**Kick-off: radio-controlled petrol aeroplane for crew training**

A training company teaches crews to fly and recover small unmanned aircraft. It needs a fixed-wing, radio-controlled petrol aeroplane that learners fly by hand and by sight, out to 500 m. Its field workshop repairs aircraft between courses with hand tools. We will build 100 a year.

The company already stocks the engine: a 35 cc two-stroke of 2.5 kW at 8,500 rpm. It mounts on four M5 bolts, 70 mm apart across and 55 mm in height, and turns an 18 × 9 inch propeller (460 mm).

What it must do:

- Carry up to 1 kg of inert ballast in a closed container outside the body. The works fills and seals it.
- Weigh no more than 10 kg at take-off, which is the limit of the range's permit.
- Stall below 13 m/s, so that learners can land it.
- Take 4 g in flight and 4 g on landing, with the ballast aboard.
- Fly for 15 minutes on one filling.
- Work from gravel tracks and from grass up to 80 mm high, in dry weather, with dust, petrol and exhaust oil about.
- Travel in a van. Nothing may be longer than 1.9 m or wider than 1.2 m once it is taken apart.
- Be made ready by two people in 15 minutes, with one hand tool at most. No lead may be left unplugged by mistake.
- If the radio signal is lost, stop its engine and come down by itself, wheels first, at no more than 6 m/s. Field repairs must then make it fit to fly again.

Works cost, with engine and radio, should stay under €2,500. Tooling for the whole aircraft may cost €6,000.

Layout, materials, processes and suppliers are open.

The designer's answer:

## What 4 g and 10 kg mean in newtons

I estimate 7.4 kg dry with an empty ballast container. Fuel (0.5 l, 0.37 kg) and 1 kg of ballast make 8.8 kg.

- **Flight:** at 4 g each wing panel lifts half of 345 N. About 43 N of that carries its own 1.1 kg, so 130 N of net lift passes to the body.
- **Landing:** 8.8 × 9.81 × 4 / 2 gives about 170 N per main wheel.
- **Top speed:** the propeller's pitch allows 0.23 m × 8,500 / 60 = 33 m/s, or 667 Pa of dynamic pressure.

## A wing that is slow enough and still fits the van

| Option | At the brief's limits | Result |
|---|---|---|
| One-piece wing, 1.9 × 0.54 m | Same area and stall, but (2.57 / 1.9)² = 1.8 times the induced drag | Climbs and glides worse at learners' speeds |
| One-piece wing, 2.57 m | 1.0 m² | Too long for the van |
| Two plug-in panels, 2.57 m span, 0.4 m chord | √(2 × 98.1 / (1.225 × 1.0 × 1.2)) = 11.6 m/s | Chosen |

The chord is constant, so one outline serves all twelve ribs of a panel. The section is 57 mm thick, which leaves depth for the spar and the joint.

A 30 × 1.5 mm aluminium tube joins the panels. The lift acts 578 mm outside the body: 130 N × 0.578 m = 75 N m. Over 912 mm³ that is 82 MPa, or 97 MPa at 10 kg, against about 240. The tube slides into a 298 mm laminate sleeve in each panel. Beyond the joint the spar carries about 41 N m on caps 47.2 mm apart: 870 N on 10 × 8 mm of spruce, or 11 MPa, against about 35 in compression.

Two 10 mm pins stop each panel from turning, and one thumb screw holds it. The aileron's connector mates as the panel slides home, so nobody can forget it.

## Sheet wood or moulded shells

Moulded glass-fibre shells would be smooth and quick to assemble. I put moulds for a body and two wings at €15,000 or more, well over the tooling limit, and a cracked shell is harder to mend in a field workshop. I choose a plywood box body and built-up wings. Laser cutting needs no tooling, and slots and tabs replace most jigs. In return, every body panel may bend in one direction only.

## Coming down wheels first

A 1.9 m parachute, rated for 10 kg at 5 m/s, lies in the body between the wing panels' trailing edges, because the wing joint and the radio fill the room over the centre of gravity. Hung from one bar there, 190 mm behind the centre of gravity and 36 mm above it, the aircraft without ballast would dangle at atan(190 / 36) = 79° nose down. So three cords meet above the centre of gravity: one from the rear bar, and two from the ends of a second bar near the leading edge.

I allow 650 N for the opening shock, at the middle of the rear bar's 134 mm span. A 12 × 1.5 mm tube would see 650 × 134 / 4 / 116 = 188 MPa against 240. That is a factor of 1.3, too thin for an estimated shock. So both bars are 12 × 2 mm, which gives the rear one 650 × 134 / 4 / 136 = 160 MPa, a factor of 1.5.

The hatch is hinged at its rear. A leaf spring lifts its front edge and the wind throws it open. The latch lever laps the hatch's tongue by 5 mm. It swings 9° at a radius of 47 mm, or 7.4 mm, and so clears it by about 2 mm.

The front cords lie under tear-off tape along the wing roots. That is one more thing to get right at each rigging. With the wing off, the cords could slip off the ends of their 12 mm bar and be forgotten, so a 16 mm cap is glued over each end.

## Nose, balance and legs

The engine stands on four brass standoffs. Brass is chosen for its weight, since the nose needs it: I estimate the balance point at 32 to 35% of the chord without ballast. 1 kg of ballast, almost 100 mm ahead of the leading edge, moves it forward to 26 to 28%.

The propeller clears the ground by 345 − 230 = 115 mm with the body level. Two 5 mm spring-wire legs a side carry 100 mm wheels. A load of 170 N, 213 mm outside the belly's edge, is 36 N m. On two wires that share it equally that is 1,480 MPa, at the edge for spring wire. A rubber ring between the knees should take about two thirds of it, which a drop test must confirm.

The ballast container sits on the right legs, 167 mm off centre. With 1.4 kg it rolls the aircraft by 2.3 N m, which the ailerons trim out.

## Six servos of one kind

One standard servo (2.3 N m at stall) does every job, so there is one spare to stock. Needs are for full throw at 33 m/s, with a hinge-moment coefficient of 0.5.

| Surface | Needs, N m | Continuous, N m | Stall, N m |
|---|---|---|---|
| Each aileron | 0.5 | 1.3 | 3.8 |
| Elevator, both halves | 0.95 | 1.2 | 3.5 |
| Rudder | 0.4 | 1.1 | 3.3 |

The rudder also steers the tailwheel, and that load is still to be measured. The other two servos work the throttle and the hatch latch.

## Keeping the spark away from the radio

Ignition and radio have separate 6.6 V packs, and the radio pack lies 212 mm behind the ignition box. Six stalled servos draw 6 × 3.9 = 23 A, so the radio switch is rated at 30 A. A small board fuses each servo's output at 4 A, so one short-circuited servo doesn't take the others with it. A short ahead of the board could light the petrol, so the radio pack has a 30 A fuse under its sleeve, and both packs have 3 A fuses where their thin charging leads begin.

There is only one receiver, to save cost and weight. If it dies, or the radio pack does, the parachute stays in and the descent that the brief asks for is missed. A pulse monitor must then cut the spark and drive the latch servo from its own battery; it must switch off with the radio, or it would free the hatch after every flight. Its battery, its switching and the way it takes the servo over from the receiver are still to be worked out.

Three-core leads run through the formers and ribs. The filling and vent hoses are long enough to lay the nose cover aside. On loss of signal the receiver shuts the throttle and cuts the spark, then frees the hatch 1.5 s later.

## Materials and processes at 100 a year

| Pieces | Material | Process | What it asks of the shape |
|---|---|---|---|
| Sides, belly, decks, covers | Plywood, 1.5 and 2 mm | Laser, some bent | Single bends |
| Formers, ribs, trays | Plywood, mostly 2 and 3 mm | Laser | Tabs and slots |
| Firewall, gear plate | Plywood, 9 mm | Laser | Flat |
| Longerons, spar caps, rails | Spruce | Sawn | Straight |
| Ailerons, elevators, rudder | Cedar | Sawn, routed, drilled | Straight tapers |
| Tips, trailing edges | Rigid foam | Routed or sawn | No thin hooks |
| Joiner, pins, cord bars | Aluminium 6061-T6 tube | Sawn | Stock diameters |
| Sleeves; horns | Phenolic laminate | Sawn; routed | Tube; flat |
| Legs | Spring steel | Bent cold | One bend radius per leg |
| Tailwheel bearing | Acetal | Laser, drilled | One profile |
| Standoffs, collars | Brass | Turned | Round |
| Caps of cord bar and container | Aluminium 6061-T6 | Turned | Round |

Engine, silencer, servos, wheels, tank, packs, receiver and parachute are bought. The firewall and the tank floor are painted, since bare plywood would soak up spilt fuel. The floor gets its paint before its pad is glued on; only the edges along the sides stay bare for the glue. The doublers, tank former, gear plate, corner strips, nose rails, servo pads and vent bosses round the tank are still bare wood, and must be painted too.

## Building it and opening it again

The firewall, formers and trays plug into the right side, and the left side closes the box. Belly, decks, tail and legs follow, then tank, radio and engine.

In the field, the front cords are held up, the panels slide on and the thumb screws are turned by hand. The cords are then taped down along the roots. The wing cover slides in and takes two screws, the only ones that need a key. Both packs charge through sockets in the left side with the covers on.

## Check against the brief

| Target | Verdict |
|---|---|
| 1 kg of ballast | Room met: 384 cm³ inside, and 1 kg of steel shot at about 4.5 g/cm³ takes some 220. The hold of the nylon bands round the container at 4 g is to be tested |
| 10 kg at take-off | To be weighed: 8.8 kg estimated; a dry mass of 8.5 kg would leave only 0.1 kg |
| Stall below 13 m/s | To be tested: 11.6 m/s at 10 kg |
| 4 g in flight | Joiner and caps hold by calculation (82 of 240 MPa, 11 of 35); whole panel to be load-tested |
| 4 g on landing | To be drop-tested; depends on the rubber ring |
| 15 minutes | To be tested: 0.37 kg / (2.5 kW × 0.55 kg/kWh) = 16 min at full throttle |
| 500 m | Radio range to be tested |
| Grass of 80 mm, gravel | Missed in 80 mm grass, the rest to be tested: the propeller is 115 mm clear when level, less the sag in a hard landing, but the rope and rubber ring between the knees run about 56 mm above the ground and drag in the longest grass. They must move up the legs to stay above 80 mm, and the shorter lever means working out ring and legs again. Plain wheel bores would wear in dust, so all three wheels run on sealed ball bearings |
| Petrol, exhaust oil | Missed until the bare wood round the tank is painted; how the paint stands up to both is to be tested |
| 1.9 × 1.2 m | Met: body 1.65 × 1.07 m, panels 1.23 m |
| One tool, no loose lead | Met: one key turns the wing cover's two screws, and the only leads parted for the van are the ailerons', which mate with the panels |
| 15 minutes to rig | To be tested |
| Wheels first, 6 m/s | Missed if the receiver or the radio pack dies, since the parachute then stays in. Otherwise 5 m/s at 10 kg by the parachute's rating; opening, its shock and attitude, and the engine's stop, to be tested |
| Fit to fly after repair | To be tested: ½ × 8.8 × 4.7² = 97 J will probably bend the legs, which unscrew for replacement |
| €2,500; €6,000 tooling | Not costed: bought units, material, hours and tooling must be priced before release. Laser-cut wood, one rib outline and one servo type serve it |

## Open points

The model that follows doesn't have these changes yet:

- Needed before release: pulse monitor, higher rope and ring, paint on the bare wood round the tank

design.py (build123d, millimetres) builds the pieces and their assembly, and ends with product, the parts list, where each made piece names the folder of its shop programs. Its other words: bodies: what moves as one, the first standing still; joins: how the copies of a body hold; joints: a tree, each at 0 in the pose drawn; stops: copies that meet at the end of a range; loops: pins that close a linkage; cables: drawn only; order: each copy with the way it comes from, and how far; show: about six seconds of the product at work; bends: pressed aside as the other moves; in_place: wound, tied or threaded where it sits; yearly: how many are made in a year; spec: the ratings, loads, sizes and flows of such a product; drives: what moves each axis; tools: tool points with their payload; balances: it walks, flies, swims or balances. Part 1 of 5:

FILE: design.py
"""Radio-controlled shoulder-wing aircraft with a 35 cc petrol engine.

The datum lies on the floor under the wing's leading edge: +x forward, +y to the left wing, z up."""

import math

from build123d import *


LEFT, RIGHT = 1, -1
SIDES = (LEFT, RIGHT)

# Stock and fits
SKIN, WALL = 2, 1.5  # birch plywood of belly and covers, and of the sides
DOUBLER = 1.5
PLY = 3  # formers, trays and pads
HEAVY_PLY = 9  # firewall and gear plate
SHEETING = 0.8
FILM = 0.1  # iron-on polyester film
PLAY = 0.2  # of a tab in its slot
GLUE = 0.1  # of a pin or strip in its seat
LEAD_IN = 0.5  # on the ends of the wing pins and the bridle bar
SEAM = 0.5  # from a cover's edge to the middle of the seam
PILOT, CLEAR = 1.6, 2.4  # for 2.2 mm screws
M2_CLEAR, M3_CLEAR, M4_CLEAR, M5_CLEAR = 2.2, 3.4, 4.5, 5.5

# Fuselage: its lines are corners (x, z or y, radius)
NOSE_X, TAPER_X, TAIL_X = 218, -549, -1165
HALF = 70
INNER = HALF - WALL - DOUBLER
TOP = [(NOSE_X, 403), (110, 422, 400), (-120, 439, 1400), (TAIL_X, 405)]
BELLY = [(TAIL_X, 320), (-50, 246, 500), (NOSE_X, 268)]
FLANK = [(NOSE_X, HALF), (TAPER_X, HALF, 150), (TAIL_X, 7)]
WING_COVER_X, LATCH_DECK_X, HATCH_X = 10, -232, -282  # the front seam of each
DOUBLER_END = -538
DOUBLER_WINDOWS = [(62, 341, 80, 34), (-55, 320, 60, 110), (-190, 345, 70, 50), (-190, 283, 150, 22), (-327, 328, 50, 84), (-470, 345, 100, 110)]  # x, z, length, height
FORMER_X = {"tank": -11.5, "spar": -99.5, "bay": -285.5}  # tabbed into the doublers
REAR_FORMER_X = {"hatch": -570, "boom": -735, "tail": -902}  # notched on the longerons
FORMER_RIM, TAB, TAB_Z = 14, 20, (285, 375)
LONGERON, LONGERON_X, TOP_LONGERON_END = 8, -560, -1092
POST, STERN_NOTCH = 30, 6  # the tail post, and the room for the tailwheel's leg under the rudder
RAIL_W, RAIL_T = 24, 8
NOSE_RAIL_X, COVER_RAIL_X = (142, 14), -120
NOSE_SCREW_AHEAD, NOSE_SCREW_Y, COVER_SCREW_Y = 4, 58, 42
LATCH_PLATE_X, LATCH_PLATE_L, LATCH_PLATE_T = -257, 66, 4
FLOOR_Z = 305  # underside of tank floor and radio tray
FLOOR_FRONT, FLOOR_TAB_X, TRAY_TAB_X = 182, (30, 150), (-135, -245)
GEAR_PLATE_X, GEAR_PLATE_L, GEAR_PLATE_TAB = 81, 178, 45
FIREWALL_UP, FIREWALL_DOWN, FIREWALL_TAB_Z, CORNER_STRIP = 52, 80.5, (25, -45), 12
CORNER_STRIP_Z = (-72, 40)
PLUG_LEAD_AT, FUEL_HOSE_AT, LEAD_HOLE_D, LEAD_SLOT = (162, -36), (119, 42), 8, 5.5  # in the nose cover; the plug's lead comes in by a slot from the edge
SILENCER_ROOM, SILENCER_ROOM_Y, SILENCER_ROOM_Z = 7, -30, 360  # the nose's right corner is cut back so far behind the silencer
DRAIN_X, DRAIN_D = (38, -5), 6  # in the belly under the tank
VENT_X, VENT_Y, VENT_D, VENT_WALL, VENT_BEND, VENT_RISE, VENT_DROP = 44, 38, 4, 1, 40, 24, 17
VENT_BOSS_D, VENT_BOSS_T = 20, 6
SENSOR_LEAD_AT, SENSOR_HOLE_D = (-22, -62), 10  # y and z of a hole in the firewall

# Wing: a 14% semi-symmetrical section, from the trailing edge under the nose and back
CHORD, WING_Z, INCIDENCE, DIHEDRAL = 400, 397, 1, 3.5
WING = [(-CHORD, -1), (-160, -24, 690), (-75, -24, 450), (-22, -15.5, 130), (14, -3, 11), (-22, 20, 90), (-77, 33, 290), (-205, 33, 950), (-CHORD, 1)]
WING_LOWER, WING_UPPER = WING[:5], WING[4:]
RIB_PITCH, RIB_COUNT, RIB_T, RIB_RIM = 95, 12, 2, 6
SLEEVE_RIBS, SERVO_RIBS = (1, 2, 3), (7, 8)  # counted from the root
RIB_WINDOWS = [(-104, -26), (-200, -136), (-270, -208), (-318, -278)]
PANEL = RIB_PITCH * RIB_COUNT + RIB_T / 2
ROOT_T, ROOT_WINDOWS = 7.5, [(-108, -62), (-288, -238)]
SPAR_X, CAP_W, CAP_H, WEB_T = -120, 10, 8, 1.5
NOSE_STRIP_W, NOSE_STRIP_T, NOSE_STRIP_X = 10, 4, -1.4
NOSE_SHEET_END, REAR_SHEET_X = SPAR_X - CAP_W / 2, -320
AILERON_X, AILERON_Y, REAR_SPAR_W = -350, 530, 10
HINGE_GAP, END_GAP, BEVEL, LAND = 1, 2, 3.5, 0.6
AILERON_HINGE_Y = [550 + 190 * k for k in range(4)]
AILERON_SERVO_X, SERVO_PLATE_L = -255, 76
JOINER_X, JOINER_Z, JOINER_D, JOINER_WALL = -143, 13, 30, 1.5
SLEEVE_D, SLEEVE_WALL, SLEEVE_L = 32, 0.9, 298
SLEEVE_WEB_L, SLEEVE_DOUBLER_T, SLEEVE_DOUBLER_END = 86, 6, -176  # what ties the sleeve to the spar
PIN_X, PIN_Z, PIN_D, PIN_WALL, PIN_L, PIN_OUT = (-45, -305), 3, 10, 1, 28, 12
WING_BOLT_X, WING_LEAD_X, WING_LEAD_Z, NUT_SEAT_D, NUT_SEAT = -190, -222, 4, 19, 6.8
WING_PLUG, WING_PLUG_L, WING_POLE_PITCH, WING_POLE_D, WING_POLE_L = (16, 8), 14, 4, 1.5, 7  # mates as the wing slides home
WING_TIP, TIP_ANGLES = (70, -135), range(0, 80, 11)  # how far a tip stands out, and the x of its outermost point

# Tail
STAB_X, STAB_Z, STAB_CHORD, ELEVATOR_X = -912, 331, 248, -193
STAB = [(-STAB_CHORD, -1), (-125, -11, 900), (-38, -11, 150), (16, 0, 4.1), (-38, 11, 150), (-125, 11, 900), (-STAB_CHORD, 1)]
STAB_UPPER = STAB[3:]
STAB_CENTRE, STAB_PITCH, STAB_RIBS = 37, 90, 6
STAB_HALF = STAB_CENTRE + RIB_T + STAB_PITCH * (STAB_RIBS - 1)
STAB_SPAR_X, STAB_SPAR_W, STAB_SPAR_H, STAB_REAR_W, STAB_NOSE_D = -70, 5, 17, 6, 8
STAB_WINDOWS, STAB_RIM, STAB_SHEET_X = [(-62, -28), (-118, -78), (-160, -124)], 3.5, -9
STAB_TIP = (44, -68)
SADDLE_X, SADDLE_Z = (-1130, -904), 350  # doubles each side round the tailplane
ELEVATOR_Y, ELEVATOR_HINGE_Y, ELEVATOR_HORN_Y = 17, (80, 270, 460), 30
TIE_D, TIE_Y, TIE_ARM, TIE_NOTCH = 3, 44, 26, 7  # the wire that joins the elevator halves
FIN_T, FIN_RIM, FIN_BAR, FIN_LUG = 8, 9, 5, 12
FIN_TOP_Z, FIN_PEAK, FIN_KNEE, FIN_BLEND, FIN_FRONT_X, DORSAL_X = 620, (-1082, 625), (-1003, 456), 90, -1000, -827
KEEL_X, KEEL_Z, FIN_TAB_X, DORSAL_TAB_X = -1100, 348, -1025, -950
FIN_BARS = [((-1165, 412), (-1030, 500)), ((-1030, 500), (-1165, 535)), ((-1165, 535), (-1085, 615)), ((-1030, 500), (-1070, 410))]
RUDDER_X, RUDDER_Z, RUDDER_ROOT, RUDDER_TIP, RUDDER_EDGE = TAIL_X - HINGE_GAP, 352, 80, 57, 3
RUDDER_HINGE_Z, RUDDER_HORN_Z = (368, 480, 592), 386
RUDDER_SERVO_AT, ELEVATOR_SERVO_AT = (-1050, 377), (-975, 374)  # x and z of each output

# Hinge points, horns and ball links
HINGE_D, HINGE_L, KNUCKLE, BARB, BARB_PITCH = 4, 24, 1.4, 0.5, 4
HINGE_BLOCK = (18, 16, 10)
HORN_T, HORN_REACH, HORN_TAB_X, HORN_TAB, HORN_DEPTH, HORN_EYE = 2.5, 19, -23, 22, 5, 4.5
BALL_D, BALL_FOOT, BALL_TOP, SOCKET_L, ROD_IN, ROD_D, ROD_THREAD = 6, 4.8, 2.2, 20, 8, 3, 14
# Standard servo: 40 x 20 case, holes at 48 x 10, 25-tooth spline
SERVO_L, SERVO_W, SERVO_UP, SERVO_DOWN, SERVO_EARS, SERVO_MID = 40, 20, 10, 25, 55, -10
SERVO_HOLES, SERVO_WINDOW, SERVO_PAD, GROMMET_H = (48, 10), (41, 21), (66, 32), 4
SPLINE_D, SPLINE_TEETH, SPLINE_TOP = 5.9, 25, 15.4
ARM_TOP, ARM_T, ARM_R, LONG_ARM_R = 17, 3, 16, 25
SERVO_BOOT, LEAD_NOTCH_D = (2, 4.4, 4), 5.2  # where the lead leaves the case, and its way past the window's end
RELEASE_SERVO_AT, RELEASE_ARM_ANGLE = (176, 36), 22  # x and y of its output; the arm swings as far forward as it stands aft
THROTTLE_SERVO_AT, THROTTLE_R = (136, 370), 12  # x and z of its output in the left side
TUBE_ROD_D = 4  # the fibre rods of throttle and release
GUIDE_X, GUIDE_W, GUIDE_T, GUIDE_EYE_D, GUIDE_MOUTH = 60, 14, 8, 4.6, 3

# Rear hatch and its latch
HATCH_HALF, HATCH_HINGE_L, HATCH_KNUCKLE, HATCH_LEAF, LEAF_T = 72, 112, 2.4, 12, 0.6
LEAF_SCREW_X, LEAF_SCREW_Y = 7.5, (-42, -14, 14, 42)
BATTEN_W, BATTEN_T = 14, 8  # under each leaf
STRINGER, STRINGER_Y, STRINGER_L = 6, 28, 238
BUFFER_X, BUFFER = -676, (60, 40, 8)
LEVER_X, LEVER_L, LEVER_W, LEVER_T, LEVER_PIVOT_Y, LEVER_LIFT, BUSH_D = -243, 119, 10, 3, -58, 3.3, 5
LEVER_THROW, LEVER_FLOAT, LEVER_LEAD_IN = 9, 0.1, 0.5
TONGUE_Y, TONGUE_L, TONGUE_W, TONGUE_T, TONGUE_LAP, TONGUE_LEAD_IN, TONGUE_SCREW_X = -11, 64, 12, 3, 5, 1, (-51, -59)
KEEPER_Y, KEEPER_W, KEEPER_T, KEEPER_X, KEEPER_L, KEEPER_SCREW_X = 34, 10, 3, -281, 55, (5, 13)
# The kick spring: a fork under the latch plate, whose fingers pass the tongue's nuts and press up on the hatch
KICK_X, KICK_ROOT, KICK_KNEE, KICK_FINGER_L, KICK_FINGER_W, KICK_W, KICK_T = -277, 10, 16, 37, 5, 20, 0.4
KICK_BEND, KICK_FREE, KICK_SCREW_Y, KICK_ROOT_W = 4, 17, 10, 28

# Parachute bay
CHUTE_X, CHUTE = -384, (85, 128, 93)
CRADLE_W, CRADLE_H, CRADLE_BEND, CRADLE_SCREWS = 130, 80, 12, (36, 114)
BAY_FLOOR_Z, BAY_FLOOR_L = 322, 52
RISER_BAR_X, RISER_BAR_Z, RISER_BAR_D, RISER_BAR_WALL = -328, 2.5, 12, 2  # on the wing's chord, so that the root ribs cover its ends
# The bridle hangs the aircraft level: a leg from each end of the bridle bar and one from the riser bar meet over the centre of gravity
BRIDLE_D, BRIDLE_APEX, BRIDLE_REAR_Y, BRIDLE_BAR_X, BRIDLE_BAR_OUT = 4, (-120, 0, 990), 12, -21, 12
BRIDLE_ROOM_D, BRIDLE_MOUTH, BRIDLE_LEAN, BRIDLE_LIP_R = 21, 10, 15, 8  # the keyhole in each root rib
BRIDLE_CAP_D, BRIDLE_CAP_L, BRIDLE_CAP_T = 16, 7, 1.5  # passes through the keyhole; it leaves 5 of the bar for the eye
BRIDLE_NOTCH_X, BRIDLE_NOTCH_L, BRIDLE_NOTCH_H = -310, 20, 5  # in each side, under the hatch's edge

# Landing gear
WHEEL_D, WHEEL_W, RIM_D, HUB_L, AXLE_X, WHEEL_Y = 100, 30, 54, 32, 100, 283
GEAR_D, GEAR_BEND, GEAR_X, SHOULDER_Y, KNEE_Y, AXLE_END = 5, 10, (152, 8), 81, 252, 309
SPLICE = (12, 42)  # up the front leg: where the rear leg lies against it
STRAP_Y, STRAP_L, STRAP_W, STRAP_FOOT, STRAP_CROWN, STRAP_NIP, STRAP_HOLES = 25, 30, 8, 4, 4, 0.3, 21
PEG_D, PEG_UP, PEG_OUT, BAND_W, BAND_T = 8, 20, 12, 6, 1.5
SLING_D, SLING_UP_LEG, SLING_EYE_R, FERRULE = 1.5, 8.3, 4.4, (4.5, 10)  # the wire rope between the knees, hooked under the splices
SHOCK_RING_Y, SHOCK_CORD_D, SHOCK_BEND = (60, 170), 6, 3.8
COLLAR_D, COLLAR_L, SMALL_COLLAR_D, SMALL_COLLAR_L, COLLAR_EDGE, END_FLOAT = 12, 7, 10, 6, 0.4, 0.3
TAILWHEEL_D, TAILWHEEL_W, TAILWHEEL_AT, TAIL_WIRE_D, TAIL_CRANK_Z, TAIL_KNEE_Y = 40, 12, (-30, 262), 4, 296, -27
BEARING_Z, BEARING_W, BEARING_T, BEARING_SCREW_X = 312, 12, 6, (-1141, -1152)
TILLER_T, TILLER_L, TILLER_HUB, FORK_Y, FORK_SLEEVE_D, FORK_SLEEVE_L = 6, 24, 6, 6.5, 7, 12
FLAT_DEPTH, FLAT_L = 0.4, 3.6  # for the set screws on the tailwheel's leg

# Canister: an inert tube of 0.4 kg on the right gear legs
CAN_D, CAN_L, CAN_WALL, CAN_X, CAN_DOWN_LEG, CAN_CAP, CAN_RIM = 57, 214, 3, 98, 92, 12, 1
BRACKET_L, BRACKET_W, BRACKET_H, BRACKET_T, BRACKET_X, CLAMP_X, CLAMP_W = 166, 26, 9, 1.5, -10, (-82, 62), 12

# Engine: x along the crankshaft from the firewall's face
FIREWALL_AT, DOWN_THRUST, RIGHT_THRUST = (208, 6, 350), 1.5, 2
MOUNT, STANDOFF_D, STANDOFF_L, LUG_T = (70, 55), 14, 32, 6  # four M5 bolts
BORE, STROKE, CON_ROD, CRANK_PIN, CYLINDER_X = 38, 31, 60, 9, 68  # 35 cc
CASE_R, DECK_Z, HEAD_Z, FINS, FIN_PITCH, FIN_COUNT = 30, 38, 120, (60, 62), 5.5, 11
CASE_X, NOSE_END, HUB_X, PROP_X = STANDOFF_L + LUG_T, 136, 137, 163
MAIN_BEARING_X, FRONT_BEARING_X = 84, 125  # a 6002 and a 6901
PORT_Z, EXHAUST_Y, EXHAUST_BOLTS, CARB_Y, THROTTLE_Y = 52, -43, 36, 40, 57
SILENCER_PLAN = [(19, EXHAUST_Y), (19, -98), (60, -98), (97, -62), (97, EXHAUST_Y)]
SILENCER_Z, SILENCER_R, STACK_AT, STACK_D, STACK_Z = (18, 84), 16, (31, -73), 19, 151
PROP_D, PROP_PITCH, PROP_T, PROP_HUB_D, PROP_BORE, PROP_PCD, CRANK_ANGLE = 460, 230, 18, 38, 10, 22, 28
PROP_BLADE = [(10, 30, 12), (30, 30, 11), (60, 36, 8), (95, 42, 6), (130, 43, 5), (170, 37, 4), (205, 27, 3), (PROP_D / 2, 13, 2)]  # radius, chord, thickness
PROP_WASHER_D, PROP_WASHER_T = 34, 4
M4_LOCK, M5_LOCK = (4.1, 7.6, 0.9), (5.1, 9.2, 1.2)  # DIN 127 B washers
HOT_LOCK, GASKET_T = (5.4, 9, 2.2), 0.8  # the silencer's wedge-lock washers and gasket

# What is strapped down inside: x and y of its middle, its size, and the x of each strap
PAD_T, BELT_W, BELT_T = 5, 16, 1
TANK = ((68, 0), (146, 64, 60), (25, 95))
IGNITION_BOX = ((138, -48), (65, 22, 42), (138,))
IGNITION_PACK = ((68, 48), (66, 19, 37), (68,))
CUT_OFF = ((140, 48), (40, 19, 12), (140,))
RADIO_PACK = ((-133, 0), (53, 66, 27), (-133,))  # more than 200 behind the ignition box
RECEIVER = ((-254, 0), (30, 48, 15), (-254,))
NOSE_GEAR, RADIO_GEAR = (TANK, IGNITION_BOX, IGNITION_PACK, CUT_OFF), (RADIO_PACK, RECEIVER)
FLOOR_OPENINGS = [(60, 0, 40, 40), (145, 0, 50, 40)]  # x, y, length, width; they drain the tank's bay
AERIAL, AERIAL_AT = (46, 8, 1.5), [(-255, 376), (-295, 350)]  # x and z on the right and on the left doubler
IGNITION_FUSE = ((52, 378), (20, 8, 4))  # x and z on the left doubler, and size
TANK_NECK_D, TANK_NECK_L, TANK_VENT_AT, TANK_FILL_AT = 28, 10, (-7, 5), (-7, -5)  # y and z of two nipples beside the feed's
SWITCH_AT, SWITCH_D = [(-250, 352), (14, 378)], 12  # x and z in the left side: radio, ignition
CHARGE_AT, CHARGE_PCD = [(-130, 362), (95, 380)], 5.4  # likewise, the packs' charging sockets
BOARD_X, BOARD_SIZE, BOARD_CORNER, BOARD_T, BOARD_HOLES, SPACER_L = -192, (58, 78), 3, 1.6, (48, 68), 6
CHANNELS = ["right aileron", "rudder", "elevator", "release", "throttle", "cut-off", "left aileron"]  # across the board from the right
SERVO_HEADER_X, SERVO_HEADER_PITCH, RADIO_HEADER_AT, POWER_HEADER_AT = -3, 8, (-22, 0), (21, 0)
# What each pin of a header carries, from pin 1
SERVO_PINS, RADIO_PINS, POWER_PINS = ["pulse", "supply", "return"], ["return", *CHANNELS, "supply"], ["return", "supply"]
# Keyed headers: pins, pitch, pin, hole in the board, depth. KK 254 for servos and receiver, XT60 for the pack
SERVO_HEADER, RADIO_HEADER, POWER_HEADER = (len(SERVO_PINS), 2.54, 0.9, 1.2, 5.8), (len(RADIO_PINS), 2.54, 0.9, 1.2, 5.8), (len(POWER_PINS), 7.2, 4.3, 4.5, 8.1)
HEADER_BASE, PLUG_H = 3.2, 12.8
POWER_W, POWER_KEY, POWER_BASE, POWER_SHROUD, POWER_TOP = 15.5, 2.6, 8, 16, 24

UP = (Align.CENTER, Align.CENTER, Align.MIN)
DOWN = (Align.CENTER, Align.CENTER, Align.MAX)
ALONG_X, ALONG_Y = Rot(0, 90, 0), Rot(-90, 0, 0)  # turn a piece's z onto +x or +y
FLIP = Rot(180, 0, 0)


# Lines and sections


def course(corners, inset=0.0, aft=None):
    """A line that turns left at its corners (x, y, radius), moved inward by inset: its start, three points of each arc, its end."""
    points = [Vector(*corner[:2]) for corner in corners]
    ways = [(b - a).normalized() for a, b in zip(points, points[1:])]
    inward = [Vector(-way.Y, way.X) for way in ways]
    arcs = []
    for k, (_, _, radius) in enumerate(corners[1:-1]):
        lead = radius * math.tan(math.radians(ways[k].get_angle(ways[k + 1])) / 2)
        centre = points[k + 1] - ways[k] * lead + inward[k] * radius
        arcs.append([centre - n * (radius - inset) for n in (inward[k], (inward[k] + inward[k + 1]).normalized(), inward[k + 1])])
    ends = []
    for k in (0, -1):
        moved = points[k] + inward[k] * inset
        ends.append(moved + ways[k] * (((points[k].X if aft is None else aft) - moved.X) / ways[k].X))
    return ends[0], arcs, ends[1]


def height(corners, x, inset=0.0):
    """Where such a line passes x."""
    start, arcs, end = course(corners, inset)
    for (a, m, b), corner in zip(arcs, corners[1:]):
        if min(a.X, b.X) <= x <= max(a.X, b.X):
            radius = corner[2] - inset
            centre = m + ((a + b) / 2 - m).normalized() * radius
            return centre.Y + math.copysign(math.sqrt(radius**2 - (x - centre.X) ** 2), m.Y - centre.Y)
    flats = list(zip([start] + [arc[2] for arc in arcs], [arc[0] for arc in arcs] + [end]))
    a, b = min(flats, key=lambda flat: abs(x - flat[0].X) + abs(x - flat[1].X) - abs(flat[0].X - flat[1].X))
    return a.Y + (b.Y - a.Y) * (x - a.X) / (b.X - a.X)


def slope(corners, x):
    return math.degrees(math.atan2(height(corners, x + 0.1) - height(corners, x - 0.1), 0.2))


def station(corners, x, y=0):
    """A place on a line in the side view, with z square to the line and upward."""
    return Location((x, y, height(corners, x)), (0, -slope(corners, x), 0))


def flank(side, x, z):
    """A place on the outside of the fuselage, with z outward and x aft."""
    turn = math.radians(slope(FLANK, x))
    return Plane((x, side * height(FLANK, x), z), (-math.cos(turn), -side * math.sin(turn), 0), (-math.sin(turn), side * math.cos(turn), 0)).location


def enclosed(lines, inset=0.0, aft=None):
    """The area inside one or two such lines."""
    stops = []
    with BuildSketch() as area:
        with BuildLine():
            for start, arcs, end in (course(corners, inset, aft) for corners in lines):
                stops += [start, *(point for arc in arcs for point in arc[::2]), end]
                for arc in arcs:
                    ThreePointArc(*arc)
            for a, b in zip(stops[::2], stops[1::2]):
                Line(a, b)
            for k, corners in enumerate(lines):
                Line(course(corners, inset, aft)[2], course(lines[k - 1], inset, aft)[0])
        make_face()
    return area.sketch


def between(area, x0, x1):
    with BuildSketch() as part:
        add(area)
        with Locations(((x0 + x1) / 2, 0)):
            Rectangle(abs(x1 - x0), 2000, mode=Mode.INTERSECT)
    return part.sketch


def side_view(inset=0.0):
    return enclosed([BELLY, TOP], inset)


def top_view(inset=0.0):
    return enclosed([[(x, -y, *radius) for x, y, *radius in FLANK[::-1]], FLANK], inset)


def layer(line, inset, thickness, x0, x1):
    """The section of a sheet that follows a line in the side view, from x0 to x1."""
    (a, arcs, b), (c, inner_arcs, d) = course(line, inset), course(line, inset + thickness)
    with BuildSketch() as band:
        with BuildLine():
            for start, bends, end in ((a, arcs, b), (c, inner_arcs, d)):
                for p, q in zip([start] + [arc[2] for arc in bends], [arc[0] for arc in bends] + [end]):
                    Line(p, q)
                for arc in bends:
                    ThreePointArc(*arc)
            Line(a, c)
            Line(b, d)
        make_face()
    return between(band.sketch, x0, x1)


def windows(area, spans, radius):
    """Lightening holes with round corners, from stretches of an area that is smaller by their radius."""
    with BuildSketch() as holes:
        for x0, x1 in spans:
            add(between(area, x0 + radius, x1 - radius))
        offset(amount=radius)
    return holes.sketch


def wedge(section, x0, x1, inset=0.0):
    """The corners of a section between two places on its straight rear part."""
    nose = len(section) // 2
    return [(x, height(line, x, inset)) for line, x in ((section[nose:], x0), (section[nose:], x1), (section[: nose + 1], x1), (section[: nose + 1], x0))]


def upright(area, thickness):
    """An area of the side view as a plate, centred on y = 0."""
    with BuildPart() as plate:
        with BuildSketch(Plane.XZ):
            add(area)
        extrude(amount=thickness / 2, both=True)
    return plate.part


def strip(corners, length):
    """A sawn strip along y, centred on y = 0."""
    with BuildPart() as piece:
        with BuildSketch(Plane.XZ):
            Polygon(*corners, align=None)
        extrude(amount=length / 2, both=True)
    return piece.part


def bent(points, diameter, radius, wall=0.0):
    """Wire or tube through points, bent to one centre-line radius."""
    with BuildPart() as piece:
        with BuildLine() as path:
            FilletPolyline(*points, radius=radius)
        with BuildSketch(Plane(points[0], z_dir=Vector(points[1]) - Vector(points[0]))):
            Circle(diameter / 2)
            if wall:
                Circle(diameter / 2 - wall, mode=Mode.SUBTRACT)
        sweep(path=path.wire())
    return piece.part


def turned(corners):
    """A piece about z, from its corners (radius, z)."""
    with BuildPart() as piece:
        with BuildSketch(Plane.XZ):
            Polygon(*corners, align=None)
        revolve(axis=Axis.Z)
    return piece.part


def handed(part, side):
    """A left-hand piece, or its mirror image."""
    with BuildPart() as piece:
        add(part if side == LEFT else part.mirror(Plane.XZ))
    return piece.part


def point(place, *local):
    return (place * Pos(*local)).position if local else place.position


def way(place, *local):
    return point(place, *local) - place.position


def grid(pitch, centre=(0, 0)):
    return [(centre[0] + i * pitch[0] / 2, centre[1] + j * pitch[1] / 2) for i in (-1, 1) for j in (-1, 1)]


# Places

ROOT = {side: Location((0, side * HALF, WING_Z), (0, -INCIDENCE, 0)) for side in SIDES}
WING_AT = {side: ROOT[side] * Location((0, side * ROOT_T, 0), (side * DIHEDRAL, 0, 0)) for side in SIDES}
STAB_AT = Pos(STAB_X, 0, STAB_Z)
ENGINE = Pos(*FIREWALL_AT) * Rot(0, DOWN_THRUST, 0) * Rot(0, 0, -RIGHT_THRUST)
SKEW = math.tan(math.radians(RIGHT_THRUST))
FIREWALL = Pos(*FIREWALL_AT) * Rot(0, DOWN_THRUST, 0) * Pos(-FIREWALL_AT[1] * SKEW, -FIREWALL_AT[1], 0)
CRANK = ENGINE * Rot(CRANK_ANGLE, 0, 0)
PROPELLER = CRANK * Rot(-90, 0, 0)
MOUNT_HOLES = grid(MOUNT)
PROP_HOLES = [(PROP_PCD / 2 * math.cos(math.radians(a)), PROP_PCD / 2 * math.sin(math.radians(a))) for a in range(45, 360, 90)]
PROP_SEATS = [PROPELLER * Pos(PROP_X + PROP_T + PROP_WASHER_T, y, z) * ALONG_X for y, z in PROP_HOLES]
CRANK_PIN_AT = point(Rot(CRANK_ANGLE, 0, 0), CYLINDER_X, STROKE / 2, 0)
ROD_LEAN = math.degrees(math.asin(CRANK_PIN_AT.Y / CON_ROD))
PISTON = ENGINE * Pos(CYLINDER_X, 0, CRANK_PIN_AT.Z + CON_ROD * math.cos(math.radians(ROD_LEAN)))
THROTTLE = ENGINE * Pos(CYLINDER_X, THROTTLE_Y, PORT_Z)
THROTTLE_SHAFT = THROTTLE * FLIP  # its lever lies under the carburettor

AILERON_Z = sum(z for _, z in wedge(WING, AILERON_X, AILERON_X)) / 4
AILERON_L = PANEL - END_GAP - AILERON_Y
ELEVATOR_L = STAB_HALF - END_GAP - ELEVATOR_Y
RUDDER_L = FIN_TOP_Z - RUDDER_Z
AILERON = {side: WING_AT[side] * Pos(AILERON_X, 0, AILERON_Z) for side in SIDES}
ELEVATOR = STAB_AT * Pos(ELEVATOR_X, 0, 0) * FLIP  # the horn stands on the -z side of each control surface
RUDDER = Pos(RUDDER_X, 0, 0) * Rot(90, 0, 0) * FLIP


def bevelled(corners):
    """The section of a control surface about its hinge line, with a vee at its nose."""
    return [(-HINGE_GAP, LAND), *corners, (-HINGE_GAP, -LAND)]


SHOULDER = HINGE_GAP + BEVEL
AILERON_SECTION = bevelled([(x - AILERON_X, z - AILERON_Z) for x, z in wedge(WING, AILERON_X - SHOULDER, -CHORD)])
ELEVATOR_SECTION = bevelled([(x - ELEVATOR_X, z) for x, z in wedge(STAB, ELEVATOR_X - SHOULDER, -STAB_CHORD)])
RUDDER_SECTION = bevelled([(-SHOULDER, FIN_T / 2), (-RUDDER_ROOT, RUDDER_EDGE / 2), (-RUDDER_ROOT, -RUDDER_EDGE / 2), (-SHOULDER, -FIN_T / 2)])


def horn_seat(section, y):
    """The place of a horn on the -z face of a control surface, level with the hinge line."""
    return station(section[3:5], 0, y)


SERVO_BAY_Y = RIB_PITCH * sum(SERVO_RIBS) / 2
BALL_OFF = HORN_T / 2 + BALL_FOOT
AILERON_HORN_Y = SERVO_BAY_Y + ARM_R - BALL_OFF
SERVO_PLATE = station(WING_LOWER, AILERON_SERVO_X) * Pos(0, 0, FILM) * Rot(0, 180, 0)
# Servos, in this order: left aileron, right aileron, elevator, rudder, throttle, hatch release
SERVOS = [
    *(WING_AT[side] * Pos(0, side * SERVO_BAY_Y, 0) * SERVO_PLATE for side in SIDES),
    flank(LEFT, *ELEVATOR_SERVO_AT),
    flank(RIGHT, *RUDDER_SERVO_AT),
    flank(LEFT, *THROTTLE_SERVO_AT),
    station(TOP, *RELEASE_SERVO_AT) * Rot(0, 0, 90),
]
ARMS = [servo * Rot(0, 0, angle) for servo, angle in zip(SERVOS, (90, -90, -90, -90, 90, RELEASE_ARM_ANGLE))]
SERVO_WALLS, ARM_RADII = (PLY, PLY, WALL, WALL, WALL + DOUBLER, SKIN), [ARM_R] * 5 + [LONG_ARM_R]
SERVO_SCREW_AT = grid(SERVO_HOLES, (SERVO_MID, 0))
HORNS = [
    *(AILERON[side] * horn_seat(AILERON_SECTION, side * AILERON_HORN_Y) for side in SIDES),
    ELEVATOR * horn_seat(ELEVATOR_SECTION, -ELEVATOR_HORN_Y),
    RUDDER * horn_seat(RUDDER_SECTION, -RUDDER_HORN_Z),
]
HINGES = [
    *(AILERON[side] * Pos(0, side * y, 0) for side in SIDES for y in AILERON_HINGE_Y),
    *(ELEVATOR * Pos(0, -side * y, 0) for side in SIDES for y in ELEVATOR_HINGE_Y),
    *(RUDDER * Pos(0, -z, 0) for z in RUDDER_HINGE_Z),
]

LATCH = station(TOP, LEVER_X)
LEVER = LATCH * Pos(0, LEVER_PIVOT_Y, LEVER_LIFT)
TONGUE = LATCH * Pos(TONGUE_LAP - LEVER_W / 2, TONGUE_Y, 0)
KEEPER = station(TOP, KEEPER_X, KEEPER_Y)
HATCH_HINGE = station(TOP, TAPER_X) * Pos(0, 0, HATCH_KNUCKLE)
LEAF_SEATS = {ahead: station(TOP, TAPER_X) * Pos(ahead * LEAF_SCREW_X, 0, 0) for ahead in (-1, 1)}  # on the deck, on the hatch
LEAF_SCREWS = {ahead: [place * Pos(0, y, 0) for y in LEAF_SCREW_Y] for ahead, place in LEAF_SEATS.items()}
BUFFER_SEAT = station(TOP, BUFFER_X)
BUFFER_EDGE = point(HATCH_HINGE.inverse() * BUFFER_SEAT, BUFFER[0] / 2, 0, BUFFER[2])
HATCH_OPEN = round(math.degrees(math.atan2(BUFFER_EDGE.Z, BUFFER_EDGE.X) + math.asin(HATCH_KNUCKLE / BUFFER_EDGE.length)), 1)
KICK = station(TOP, KICK_X, TONGUE_Y) * Pos(0, 0, -SKIN - LATCH_PLATE_T)
KICK_BOLTS = [station(TOP, KICK_X, TONGUE_Y + side * KICK_SCREW_Y) for side in SIDES]
CRADLE = Pos(CHUTE_X, 0, BAY_FLOOR_Z + PLY)
RISER_BAR, BRIDLE_BAR = (ROOT[LEFT] * Pos(x, -HALF, RISER_BAR_Z) * ALONG_Y for x in (RISER_BAR_X, BRIDLE_BAR_X))
FRONT_EYES = {side: point(BRIDLE_BAR, 0, 0, side * (HALF + PLAY + BRIDLE_D / 2)) for side in SIDES}
REAR_EYE = point(RISER_BAR, 0, 0, BRIDLE_REAR_Y)
BRIDLE_FRONT_L, BRIDLE_REAR_L = (round((Vector(BRIDLE_APEX) - eye).length) for eye in (FRONT_EYES[LEFT], REAR_EYE))  # from the middle of each bar
BRIDLE_NOTCH = station(TOP, BRIDLE_NOTCH_X) * Pos(0, 0, -SKIN)
WING_PLUGS = [ROOT[side] * Pos(WING_LEAD_X, 0, WING_LEAD_Z) * Rot(90 * side, 0, 0) for side in SIDES]  # on the root's face, with z inward
LATCH_BOLTS = [LATCH * Pos(0, LEVER_PIVOT_Y, 0), *(KEEPER * Pos(x, 0, 0) for x in KEEPER_SCREW_X)]
TONGUE_BOLTS = [TONGUE * Pos(x, 0, 0) for x in TONGUE_SCREW_X]
LATCH_PLATE = station(TOP, LATCH_PLATE_X) * Pos(0, 0, -SKIN - LATCH_PLATE_T)
RAILS = [station(TOP, x) * Pos(0, 0, -SKIN - RAIL_T) for x in (*NOSE_RAIL_X, COVER_RAIL_X)]
NOSE_SCREWS = [station(TOP, x) * Pos(NOSE_SCREW_AHEAD, side * NOSE_SCREW_Y, 0) for x in NOSE_RAIL_X for side in SIDES]
COVER_SCREWS = [station(TOP, COVER_RAIL_X, side * COVER_SCREW_Y) for side in SIDES]
VENTS = [station(TOP, VENT_X, side * VENT_Y) for side in SIDES]

# Links, in this order: left aileron, right aileron, elevator, rudder, throttle, hatch release; a ball at each end
THROTTLE_LEVER_Z = 19
ARM_BALLS = [arm * Pos(radius, 0, ARM_TOP + BALL_FOOT) for arm, radius in zip(ARMS, ARM_RADII)]
FAR_BALLS = [
    *(horn * Pos(0, out * BALL_OFF, -HORN_REACH) * Rot(-90 * out, 0, 0) for horn, out in zip(HORNS, (1, -1, -1, -1))),
    THROTTLE_SHAFT * Pos(0, -THROTTLE_R, THROTTLE_LEVER_Z + BALL_FOOT),
    LEVER * Pos(0, LEVER_L, LEVER_T + BALL_FOOT),
]
ROD_L = [(a.position - b.position).length - 2 * (SOCKET_L - ROD_IN) for a, b in zip(ARM_BALLS, FAR_BALLS)]


def socket_place(ball, other):
    """On a ball, with x toward the link's other ball."""
    along = (other.position - ball.position).normalized()
    axis = way(ball, 0, 0, 1)
    return Plane(ball.position, along, axis - along * axis.dot(along)).location


ARM_SOCKETS = [socket_place(a, b) for a, b in zip(ARM_BALLS, FAR_BALLS)]
FAR_SOCKETS = [socket_place(b, a) for a, b in zip(ARM_BALLS, FAR_BALLS)]
RODS = [socket * Pos(SOCKET_L - ROD_IN, 0, 0) * ALONG_X for socket in ARM_SOCKETS]
GUIDE_EYE = RODS[5].position + way(RODS[5], 0, 0, 1) * ((GUIDE_X - RODS[5].position.X) / way(RODS[5], 0, 0, 1).X)
GUIDE = station(TOP, GUIDE_X, GUIDE_EYE.Y)
GUIDE_H = round((GUIDE.inverse() * Pos(GUIDE_EYE)).position.Z, 1)

GEAR_PLATE = station(BELLY, GEAR_PLATE_X) * Pos(0, 0, SKIN)
GEAR = [station(BELLY, x) * Pos(0, 0, -GEAR_D / 2) for x in GEAR_X]  # the middle of the front and the rear wire
PEGS = [gear * Pos(0, 0, GEAR_D / 2 + PEG_UP) for gear in GEAR]
BELLY_STRAPS = [gear * Pos(0, side * STRAP_Y, 0) * FLIP for gear in GEAR for side in SIDES]
STRAP_SCREWS = [strap * Pos(end * STRAP_HOLES / 2, 0, STRAP_FOOT - GEAR_D / 2) for strap in BELLY_STRAPS for end in (-1, 1)]
WHEELS = [Pos(AXLE_X, side * WHEEL_Y, WHEEL_D / 2) * Rot(-90 * side, 0, 0) for side in SIDES]
COLLARS = [wheel * Pos(0, 0, end * (HUB_L / 2 + END_FLOAT + COLLAR_L / 2)) * Rot(0, 0, 180) for wheel in WHEELS for end in (-1, 1)]
TAILWHEEL = Pos(RUDDER_X + TAILWHEEL_AT[0], 0, TAILWHEEL_AT[1]) * ALONG_Y
SMALL_COLLARS = [
    Pos(RUDDER_X, 0, BEARING_Z - END_FLOAT / 3 - SMALL_COLLAR_L / 2) * Rot(0, 0, 90),
    *(TAILWHEEL * Pos(0, 0, end * (TAILWHEEL_W / 2 + END_FLOAT + SMALL_COLLAR_L / 2)) * Rot(0, 0, 180) for end in (-1, 1)),
]
BEARING_SCREWS = [station(BELLY, x) * FLIP * Pos(0, 0, BEARING_T) for x in BEARING_SCREW_X]
TILLER = Pos(RUDDER_X, 0, RUDDER_Z - SEAM - TILLER_T)
FORK_PINS = [Pos(-TILLER_L, side * FORK_Y, 0) for side in SIDES]
FLAT_Y, FLAT_Z = TAIL_WIRE_D / 2 - FLAT_DEPTH, (SMALL_COLLARS[0].position.Z - RUDDER_Z, -SEAM - TILLER_T / 2)


def leg(side):
    """At the knee of a front leg, with x up the leg and y toward the rear leg."""
    knee = Vector(AXLE_X, side * KNEE_Y, WHEEL_D / 2)
    front, rear = (point(gear, 0, side * SHOULDER_Y, 0) - knee for gear in GEAR)
    return Plane(knee, front, front.cross(rear)).location


FRONT_WIRE = [
    Vector(AXLE_X, AXLE_END, WHEEL_D / 2), leg(LEFT).position, point(GEAR[0], 0, SHOULDER_Y, 0),
    point(GEAR[0], 0, -SHOULDER_Y, 0), leg(RIGHT).position, Vector(AXLE_X, -AXLE_END, WHEEL_D / 2),
]
REAR_WIRE = [
    *(point(leg(LEFT), up, GEAR_D, 0) for up in SPLICE), point(GEAR[1], 0, SHOULDER_Y, 0),
    point(GEAR[1], 0, -SHOULDER_Y, 0), *(point(leg(RIGHT), up, GEAR_D, 0) for up in SPLICE[::-1]),
]
SLING_EYE = point(leg(LEFT), SLING_UP_LEG, 0, 0)
SHOCK_RING_L = SHOCK_RING_Y[1] - SHOCK_RING_Y[0]
SLING_L = {LEFT: SLING_EYE.Y - SHOCK_RING_Y[1] - SLING_EYE_R, RIGHT: SLING_EYE.Y + SHOCK_RING_Y[0] - SLING_EYE_R}  # from eye to eye


def canister_place():
    """In the plane of the right legs, with x forward and z outward."""
    forward = way(GEAR[0], 1, 0, 0)
    out = way(leg(RIGHT), 0, 0, 1)
    on_leg = FRONT_WIRE[3] + (FRONT_WIRE[4] - FRONT_WIRE[3]).normalized() * CAN_DOWN_LEG
    return Plane(on_leg + forward * ((CAN_X - on_leg.X) / forward.X), forward, out * math.copysign(1, out.Z)).location


def leg_strap(top, bottom):
    """Where a leg crosses the canister's bracket, with y along the leg and z inward."""
    across, along = way(CAN_FRAME, 0, 1, 0), (bottom - top).normalized()
    at = top + along * ((CAN_FRAME.position - top).dot(across) / along.dot(across))
    inward = way(CAN_FRAME, 0, 0, -1)
    return Plane(at, along.cross(inward), inward).location


CAN_FRAME = canister_place()
LEG_STRAPS = [leg_strap(*FRONT_WIRE[3:5]), leg_strap(*REAR_WIRE[3:5])]
LEG_BOLTS = [strap * Pos(end * STRAP_HOLES / 2, 0, -GEAR_D / 2 - BRACKET_T) * FLIP for strap in LEG_STRAPS for end in (-1, 1)]
BRACKET = CAN_FRAME * Pos(BRACKET_X, 0, GEAR_D / 2)
CAN_RISE = BRACKET_H + math.sqrt((CAN_D / 2) ** 2 - (BRACKET_W / 2 - BRACKET_T) ** 2)
CANISTER = CAN_FRAME * Pos(0, 0, GEAR_D / 2 + CAN_RISE) * ALONG_X

SEAT_Z = FLOOR_Z + PLY + PAD_T
BOARD = Pos(BOARD_X, 0, FLOOR_Z + PLY + SPACER_L)
BOARD_BOLTS = [BOARD * Pos(x, y, 0) for x, y in grid(BOARD_HOLES)]
SERVO_SOCKETS = {name: Pos(SERVO_HEADER_X, SERVO_HEADER_PITCH * (k - (len(CHANNELS) - 1) / 2), BOARD_T) for k, name in enumerate(CHANNELS)}
RADIO_SOCKET, POWER_SOCKET = (Pos(*at, BOARD_T) * Rot(0, 0, 90) for at in (RADIO_HEADER_AT, POWER_HEADER_AT))
SWITCHES, CHARGE_SOCKETS = ([flank(LEFT, x, z) * Pos(0, 0, -WALL - DOUBLER) for x, z in places] for places in (SWITCH_AT, CHARGE_AT))


def on_doubler(side, at, along):
    """On its inner face, with z inward."""
    return Plane((at[0], side * INNER, at[1]), along, (0, -side, 0)).location


AERIALS = [on_doubler(RIGHT, AERIAL_AT[0], (-1, 0, 0)), on_doubler(LEFT, AERIAL_AT[1], (0, 0, 1))]
FUSE_SEAT = on_doubler(LEFT, IGNITION_FUSE[0], (1, 0, 0))


def seat(item):
    return Pos(*item[0], SEAT_Z)


def longeron_ends(line, side, end):
    """The middle of a longeron at each end: in the corner between a side and the deck or the belly."""
    inset = SKIN + LONGERON / 2
    return [Vector(x, side * height(FLANK, x, WALL + LONGERON / 2), height(line, x, inset + GLUE / 5)) for x in (LONGERON_X, end)]


def longeron_place(line, side, end):
    front, rear = longeron_ends(line, side, end)
    along = (rear - front).normalized()
    return Plane(front, along, Vector(0, 0, 1) - along * along.Z).location


BOTTOM_LONGERON_END = REAR_FORMER_X["tail"] - 2 * PLY


# Fuselage


def in_side_view(place):
    """A place of the aircraft as one in the side view's sketch."""
    forward = way(place, 1, 0, 0)
    return Location((place.position.X, place.position.Z), math.degrees(math.atan2(forward.Z, forward.X)))


def wall_holes(side, sleeve_play=GLUE):
    """What is cut through a side and its doubler: for the wing, the bridle with its bars and the gear pegs; on the left for switches, sockets and a servo."""
    holes = [(JOINER_X, JOINER_Z, SLEEVE_D + sleeve_play), (WING_BOLT_X, 0, M5_CLEAR), *((x, RISER_BAR_Z, RISER_BAR_D + GLUE) for x in (RISER_BAR_X, BRIDLE_BAR_X)), *((x, PIN_Z, PIN_D + PLAY) for x in PIN_X)]
    with BuildSketch() as cut:
        for x, z, diameter in holes:
            with Locations(in_side_view(ROOT[side] * Pos(x, 0, z))):
                Circle(diameter / 2)
        with Locations(in_side_view(WING_PLUGS[0])):
            Rectangle(*(size + GLUE for size in WING_PLUG))
        with Locations(*map(in_side_view, PEGS)):
            Circle((PEG_D + GLUE) / 2)
        with Locations(in_side_view(BRIDLE_NOTCH)):
            SlotOverall(BRIDLE_NOTCH_L, 2 * BRIDLE_NOTCH_H)
        if side == LEFT:
            with Locations(*SWITCH_AT, *CHARGE_AT):
                Circle((SWITCH_D + PLAY) / 2)
            with Locations(Location(THROTTLE_SERVO_AT, 180)):
                add(servo_cut())
        else:
            back = NOSE_X - SILENCER_ROOM
            Polygon((back, SILENCER_ROOM_Z), (NOSE_X, SILENCER_ROOM_Z - SILENCER_ROOM), (NOSE_X, 2 * WING_Z), (back, 2 * WING_Z), align=None)
    return cut.sketch


def servo_cut(hole=PILOT):
    """The window, notched between two of the screws for the lead."""
    with BuildSketch() as cut:
        with Locations((SERVO_MID, 0)):
            Rectangle(*SERVO_WINDOW)
        with Locations((SERVO_MID + SERVO_WINDOW[0] / 2, 0)):
            SlotCenterToCenter(SERVO_BOOT[0], LEAD_NOTCH_D)
        with Locations(*SERVO_SCREW_AT):
            Circle(hole / 2)
    return cut.sketch


def stern_view():
    """The side view inside the skin, less the notch under the rudder."""
    with BuildSketch() as view:
        add(side_view(SKIN))
        with Locations((TAIL_X, RUDDER_Z)):
            Rectangle(2 * STERN_NOTCH, RUDDER_Z, align=(Align.CENTER, Align.MAX), mode=Mode.SUBTRACT)
    return view.sketch


def tail_slot():
    """For the tailplane, and behind it for the elevator's wire."""
    with BuildSketch() as slot:
        with Locations((STAB_X, STAB_Z)):
            add(enclosed([STAB], -2 * GLUE, ELEVATOR_X + HINGE_GAP - 2 * GLUE))
            with Locations((ELEVATOR_X, 0)):
                SlotOverall(12, 6)
    return slot.sketch


def along_flank(side, inset, thickness, profile):
    """A sheet that follows the fuselage's plan, cut to an area of the side view."""
    plan = layer(FLANK, inset, thickness, TAIL_X, NOSE_X)
    with BuildPart() as sheet:
        add(plan if side == LEFT else plan.mirror(Plane.XZ))
        extrude(amount=2 * WING_Z, dir=(0, 0, 1))
        add(upright(profile, 4 * HALF), mode=Mode.INTERSECT)
    return sheet.part


def fuselage_side(side):
    with BuildSketch() as profile:
        add(stern_view())
        add(wall_holes(side), mode=Mode.SUBTRACT)
        add(tail_slot(), mode=Mode.SUBTRACT)
    with BuildPart() as wall:
        add(along_flank(side, 0, WALL, profile.sketch))
        with BuildSketch(SERVOS[2 if side == LEFT else 3]):
            add(servo_cut())
        extrude(amount=2 * SKIN, both=True, mode=Mode.SUBTRACT)
    return wall.part


def make_left_side():
    return fuselage_side(LEFT)


def make_right_side():
    return fuselage_side(RIGHT)


def saddle(side):
    """Doubles the side round the tailplane's slot; notched over the longeron's end"""
    with BuildSketch() as profile:
        add(between(side_view(SKIN), *SADDLE_X))
        with Locations((SADDLE_X[0], SADDLE_Z)):
            Rectangle(2 * STAB_CHORD, WING_Z, align=(Align.CENTER, Align.MIN), mode=Mode.SUBTRACT)
        with Locations((BOTTOM_LONGERON_END, height(BELLY, BOTTOM_LONGERON_END, SKIN))):
            Rectangle(2 * LONGERON + 2, 2 * LONGERON + 2, mode=Mode.SUBTRACT)
        add(tail_slot(), mode=Mode.SUBTRACT)
    return along_flank(side, WALL, DOUBLER, profile.sketch)


def make_left_saddle():
    return saddle(LEFT)


def make_right_saddle():
    return saddle(RIGHT)


def firewall_edge(side):
    """Where the firewall's face meets a doubler."""
    return FIREWALL * Pos(side * INNER * SKEW, side * INNER, 0)

def doubler(side):
    """Carries the slots that jig the front of the fuselage"""
    slots = [
        *((Pos(x, 0, z), PLY, TAB) for x in FORMER_X.values() for z in TAB_Z),
        *((Pos(x, 0, FLOOR_Z + PLY / 2), TAB, PLY) for x in FLOOR_TAB_X + TRAY_TAB_X),
        (Pos(CHUTE_X, 0, BAY_FLOOR_Z + PLY / 2), TAB, PLY),
        *((firewall_edge(side) * Pos(-HEAVY_PLY / 2, 0, z), HEAVY_PLY, TAB) for z in FIREWALL_TAB_Z),
        *((GEAR_PLATE * Pos(end * GEAR_PLATE_TAB, 0, 0), TAB, 2 * HEAVY_PLY) for end in (-1, 1)),
        *((rail * Pos(0, 0, RAIL_T), RAIL_W, 2 * RAIL_T) for rail in RAILS),
        (LATCH_PLATE * Pos(0, 0, LATCH_PLATE_T), LATCH_PLATE_L, 2 * LATCH_PLATE_T),
    ]
    with BuildSketch() as profile:
        add(between(side_view(SKIN), DOUBLER_END, NOSE_X))
        add(wall_holes(side, 3 * PLAY), mode=Mode.SUBTRACT)
        for place, length, depth in slots:
            with Locations(in_side_view(place)):
                Rectangle(length + PLAY, depth + PLAY, mode=Mode.SUBTRACT)
        for x, z, length, depth in DOUBLER_WINDOWS:
            with Locations((x, z)):
                RectangleRounded(length, depth, 10, mode=Mode.SUBTRACT)
    return upright(profile.sketch, DOUBLER)


def make_left_doubler():
    return doubler(LEFT)


def make_right_doubler():
    return doubler(RIGHT)


def make_firewall():
    """Set over for right and down thrust"""
    right, left = (y * math.hypot(1, SKEW) for y in (-INNER - FIREWALL_AT[1], INNER - FIREWALL_AT[1] - HEAVY_PLY * SKEW))
    with BuildPart() as wall:
        with BuildSketch(Plane.YZ):
            with Locations(((left + right) / 2, (FIREWALL_UP - FIREWALL_DOWN) / 2)):
                Rectangle(left - right, FIREWALL_UP + FIREWALL_DOWN)
            with Locations(*[((left + right) / 2, z) for z in FIREWALL_TAB_Z]):
                Rectangle(left - right + 2 * DOUBLER, TAB)
            with Locations(*MOUNT_HOLES):
                Circle(TEE_NUTS[5][1] / 2, mode=Mode.SUBTRACT)
            with Locations(SENSOR_LEAD_AT):
                Circle(SENSOR_HOLE_D / 2, mode=Mode.SUBTRACT)
        extrude(amount=-HEAVY_PLY)
    return wall.part


def corner_strip_section(side):
    return [(0, 0), (-CORNER_STRIP, 0), (-side * CORNER_STRIP * SKEW, -side * CORNER_STRIP)]


def corner_strip(side):
    """Behind the firewall"""
    with BuildPart() as piece:
        with BuildSketch(Plane.XY.offset(CORNER_STRIP_Z[0])):
            Polygon(*corner_strip_section(side), align=None)
        extrude(amount=CORNER_STRIP_Z[1] - CORNER_STRIP_Z[0], dir=(0, 0, 1))
    return piece.part


def make_left_corner_strip():
    return corner_strip(LEFT)


def make_right_corner_strip():
    return corner_strip(RIGHT)


def former_place(x):
    return Pos(x, 0, max(height(BELLY, x + end * PLY / 2, SKIN) for end in (-1, 1)))


def former_height(x, inset=SKIN):
    return min(height(TOP, x + end * PLY / 2, inset) for end in (-1, 1)) - former_place(x).position.Z


def front_former(x, inset=SKIN):
    """A ring with two tabs in each doubler"""
    high, foot = former_height(x, inset), former_place(x).position.Z
    with BuildPart() as former:
        with BuildSketch(Plane.YZ):
            with Locations((0, high / 2)):
                Rectangle(2 * INNER, high)
            with Locations(*[(0, z - foot) for z in TAB_Z]):
                Rectangle(2 * (INNER + DOUBLER), TAB)
            with Locations((0, high / 2)):
                RectangleRounded(2 * (INNER - FORMER_RIM), high - 2 * FORMER_RIM, FORMER_RIM, mode=Mode.SUBTRACT)
        extrude(amount=PLY / 2, both=True)
    return former.part


def make_tank_former():
    return front_former(FORMER_X["tank"], SKIN + GLUE)


def make_spar_former():
    return front_former(FORMER_X["spar"], SKIN + GLUE)


def make_bay_former():
    """Notched for the kick spring."""
    x, inset = FORMER_X["bay"], SKIN + LATCH_PLATE_T
    with BuildPart() as former:
        add(front_former(x, inset))
        with Locations((0, TONGUE_Y, former_height(x, inset))):
            Box(PLY, KICK_W + 2, 4, mode=Mode.SUBTRACT)
    return former.part


def rear_former(x):
    """A ring with a longeron in each corner"""
    high, half = former_height(x), height(FLANK, x - PLY / 2, WALL)
    with BuildPart() as former:
        with BuildSketch(Plane.YZ):
            with Locations((0, high / 2)):
                Rectangle(2 * half, high)
                RectangleRounded(2 * half - 24, high - 24, 14, mode=Mode.SUBTRACT)
            with Locations(*grid((2 * half, high), (0, high / 2))):
                Rectangle(2 * (LONGERON + GLUE), 2 * (LONGERON + GLUE), mode=Mode.SUBTRACT)
        extrude(amount=PLY / 2, both=True)
    return former.part


def make_hatch_former():
    return rear_former(REAR_FORMER_X["hatch"])


def make_boom_former():
    return rear_former(REAR_FORMER_X["boom"])


def make_tail_former():
    return rear_former(REAR_FORMER_X["tail"])


def longeron(line, end):
    front, rear = longeron_ends(line, LEFT, end)
    with BuildPart() as piece:
        Box(round((rear - front).length), LONGERON, LONGERON, align=(Align.MIN, Align.CENTER, Align.CENTER))
    return piece.part


def make_top_longeron():
    return longeron(TOP, TOP_LONGERON_END)


def make_bottom_longeron():
    return longeron(BELLY, BOTTOM_LONGERON_END)


POST_SECTION = [(x - TAIL_X, side * height(FLANK, x, WALL)) for x, side in ((TAIL_X, LEFT), (TAIL_X, RIGHT), (TAIL_X + POST, RIGHT), (TAIL_X + POST, LEFT))]
POST_AT = Pos(TAIL_X, 0, height(BELLY, TAIL_X, SKIN))
# Drilled holes are (place with z out of the wood, diameter, depth)
POST_HOLES = [
    (POST_AT.inverse() * Pos(TAIL_X, 0, RUDDER_HINGE_Z[0]) * Rot(0, -90, 0), HINGE_D + GLUE, HINGE_L),
    *((POST_AT.inverse() * screw * Pos(0, 0, -BEARING_T - SKIN), 2, 26) for screw in BEARING_SCREWS),
]


def drilled(part, holes):
    with BuildPart() as piece:
        add(part)
        for place, diameter, depth in holes:
            with Locations(place * Pos(0, 0, -depth)):
                Cylinder(diameter / 2, depth + 0.5, align=UP, mode=Mode.SUBTRACT)
                Cone(0, diameter / 2, 0.3 * diameter, align=DOWN, mode=Mode.SUBTRACT)
    return piece.part


def make_tail_post():
    """Closes the sides, and takes the lowest rudder hinge and the tailwheel's bearing"""
    with BuildPart() as post:
        with BuildSketch():
            Polygon(*POST_SECTION, align=None)
        extrude(amount=100, both=True)
        add(POST_AT.inverse() * upright(stern_view(), HALF), mode=Mode.INTERSECT)
    return drilled(post.part, POST_HOLES)


def make_gear_plate():
    """Takes the gear straps' screws; keyed into the doublers"""
    with BuildPart() as plate:
        with BuildSketch():
            Rectangle(GEAR_PLATE_L, 2 * INNER)
            with Locations((-GEAR_PLATE_TAB, 0), (GEAR_PLATE_TAB, 0)):
                Rectangle(TAB, 2 * (INNER + DOUBLER))
            RectangleRounded(GEAR_PLATE_L - 76, 2 * INNER - 26, 16, mode=Mode.SUBTRACT)
            with Locations((-GEAR_PLATE_L / 2, 0)):
                Circle(DRAIN_D + 1, mode=Mode.SUBTRACT)  # over the rear drain
        extrude(amount=HEAVY_PLY)
    return drilled(plate.part, GEAR_PLATE_HOLES)


GEAR_PLATE_HOLES = [(GEAR_PLATE.inverse() * screw * Pos(0, 0, -STRAP_FOOT - SKIN), 2, HEAVY_PLY + 1) for screw in STRAP_SCREWS]


def belt_slots(items, slot=2.5):
    with BuildSketch() as slots:
        for (_, y), (_, width, _), belts in items:
            with Locations(*[(x, y + side * (width + BELT_T) / 2) for x in belts for side in SIDES]):
                RectangleRounded(BELT_W + 1, slot, 0.4)
    return slots.sketch


def tray(rear, front, tabs, items=(), holes=(), openings=()):
    """Tabbed into the doublers, with slots for the straps"""
    with BuildPart() as plate:
        with BuildSketch():
            with Locations(((front + rear) / 2, 0)):
                Rectangle(front - rear, 2 * INNER)
            with Locations(*[(x, 0) for x in tabs]):
                Rectangle(TAB, 2 * (INNER + DOUBLER))
            if items:
                add(belt_slots(items), mode=Mode.SUBTRACT)
            for x, y in holes:
                with Locations((x, y)):
                    Circle(M3_CLEAR / 2, mode=Mode.SUBTRACT)
            for x, y, length, width in openings:
                with Locations((x, y)):
                    RectangleRounded(length, width, 6, mode=Mode.SUBTRACT)
        extrude(amount=PLY)
    return plate.part


def make_tank_floor():
    return tray(FORMER_X["tank"] + PLY / 2, FLOOR_FRONT, FLOOR_TAB_X, NOSE_GEAR, openings=FLOOR_OPENINGS)


def make_radio_tray():
    openings = [(BOARD_X, 0, 44, 48), *((BOARD_X, side * 52, 120, 20) for side in SIDES)]  # those at the sides let a finger round the straps
    return tray(FORMER_X["bay"] + PLY / 2, FORMER_X["spar"] - PLY / 2, TRAY_TAB_X, RADIO_GEAR, grid(BOARD_HOLES, (BOARD_X, 0)), openings)


def rail(holes):
    """Across the top, its ends in the doublers"""
    with BuildPart() as piece:
        Box(RAIL_W, 2 * (INNER + DOUBLER), RAIL_T, align=UP)
    return drilled(piece.part, holes)


TEE_NUTS = {4: (15, 5.3, 1.1), 5: (17, 6.5, 1.2)}  # by thread: flange, barrel, sheet; 8 high
NOSE_RAIL_HOLES = [(Pos(NOSE_SCREW_AHEAD, side * NOSE_SCREW_Y, RAIL_T), PILOT, RAIL_T + 1) for side in SIDES]
COVER_RAIL_HOLES = [(Pos(0, side * COVER_SCREW_Y, RAIL_T), TEE_NUTS[4][1], RAIL_T + 1) for side in SIDES]
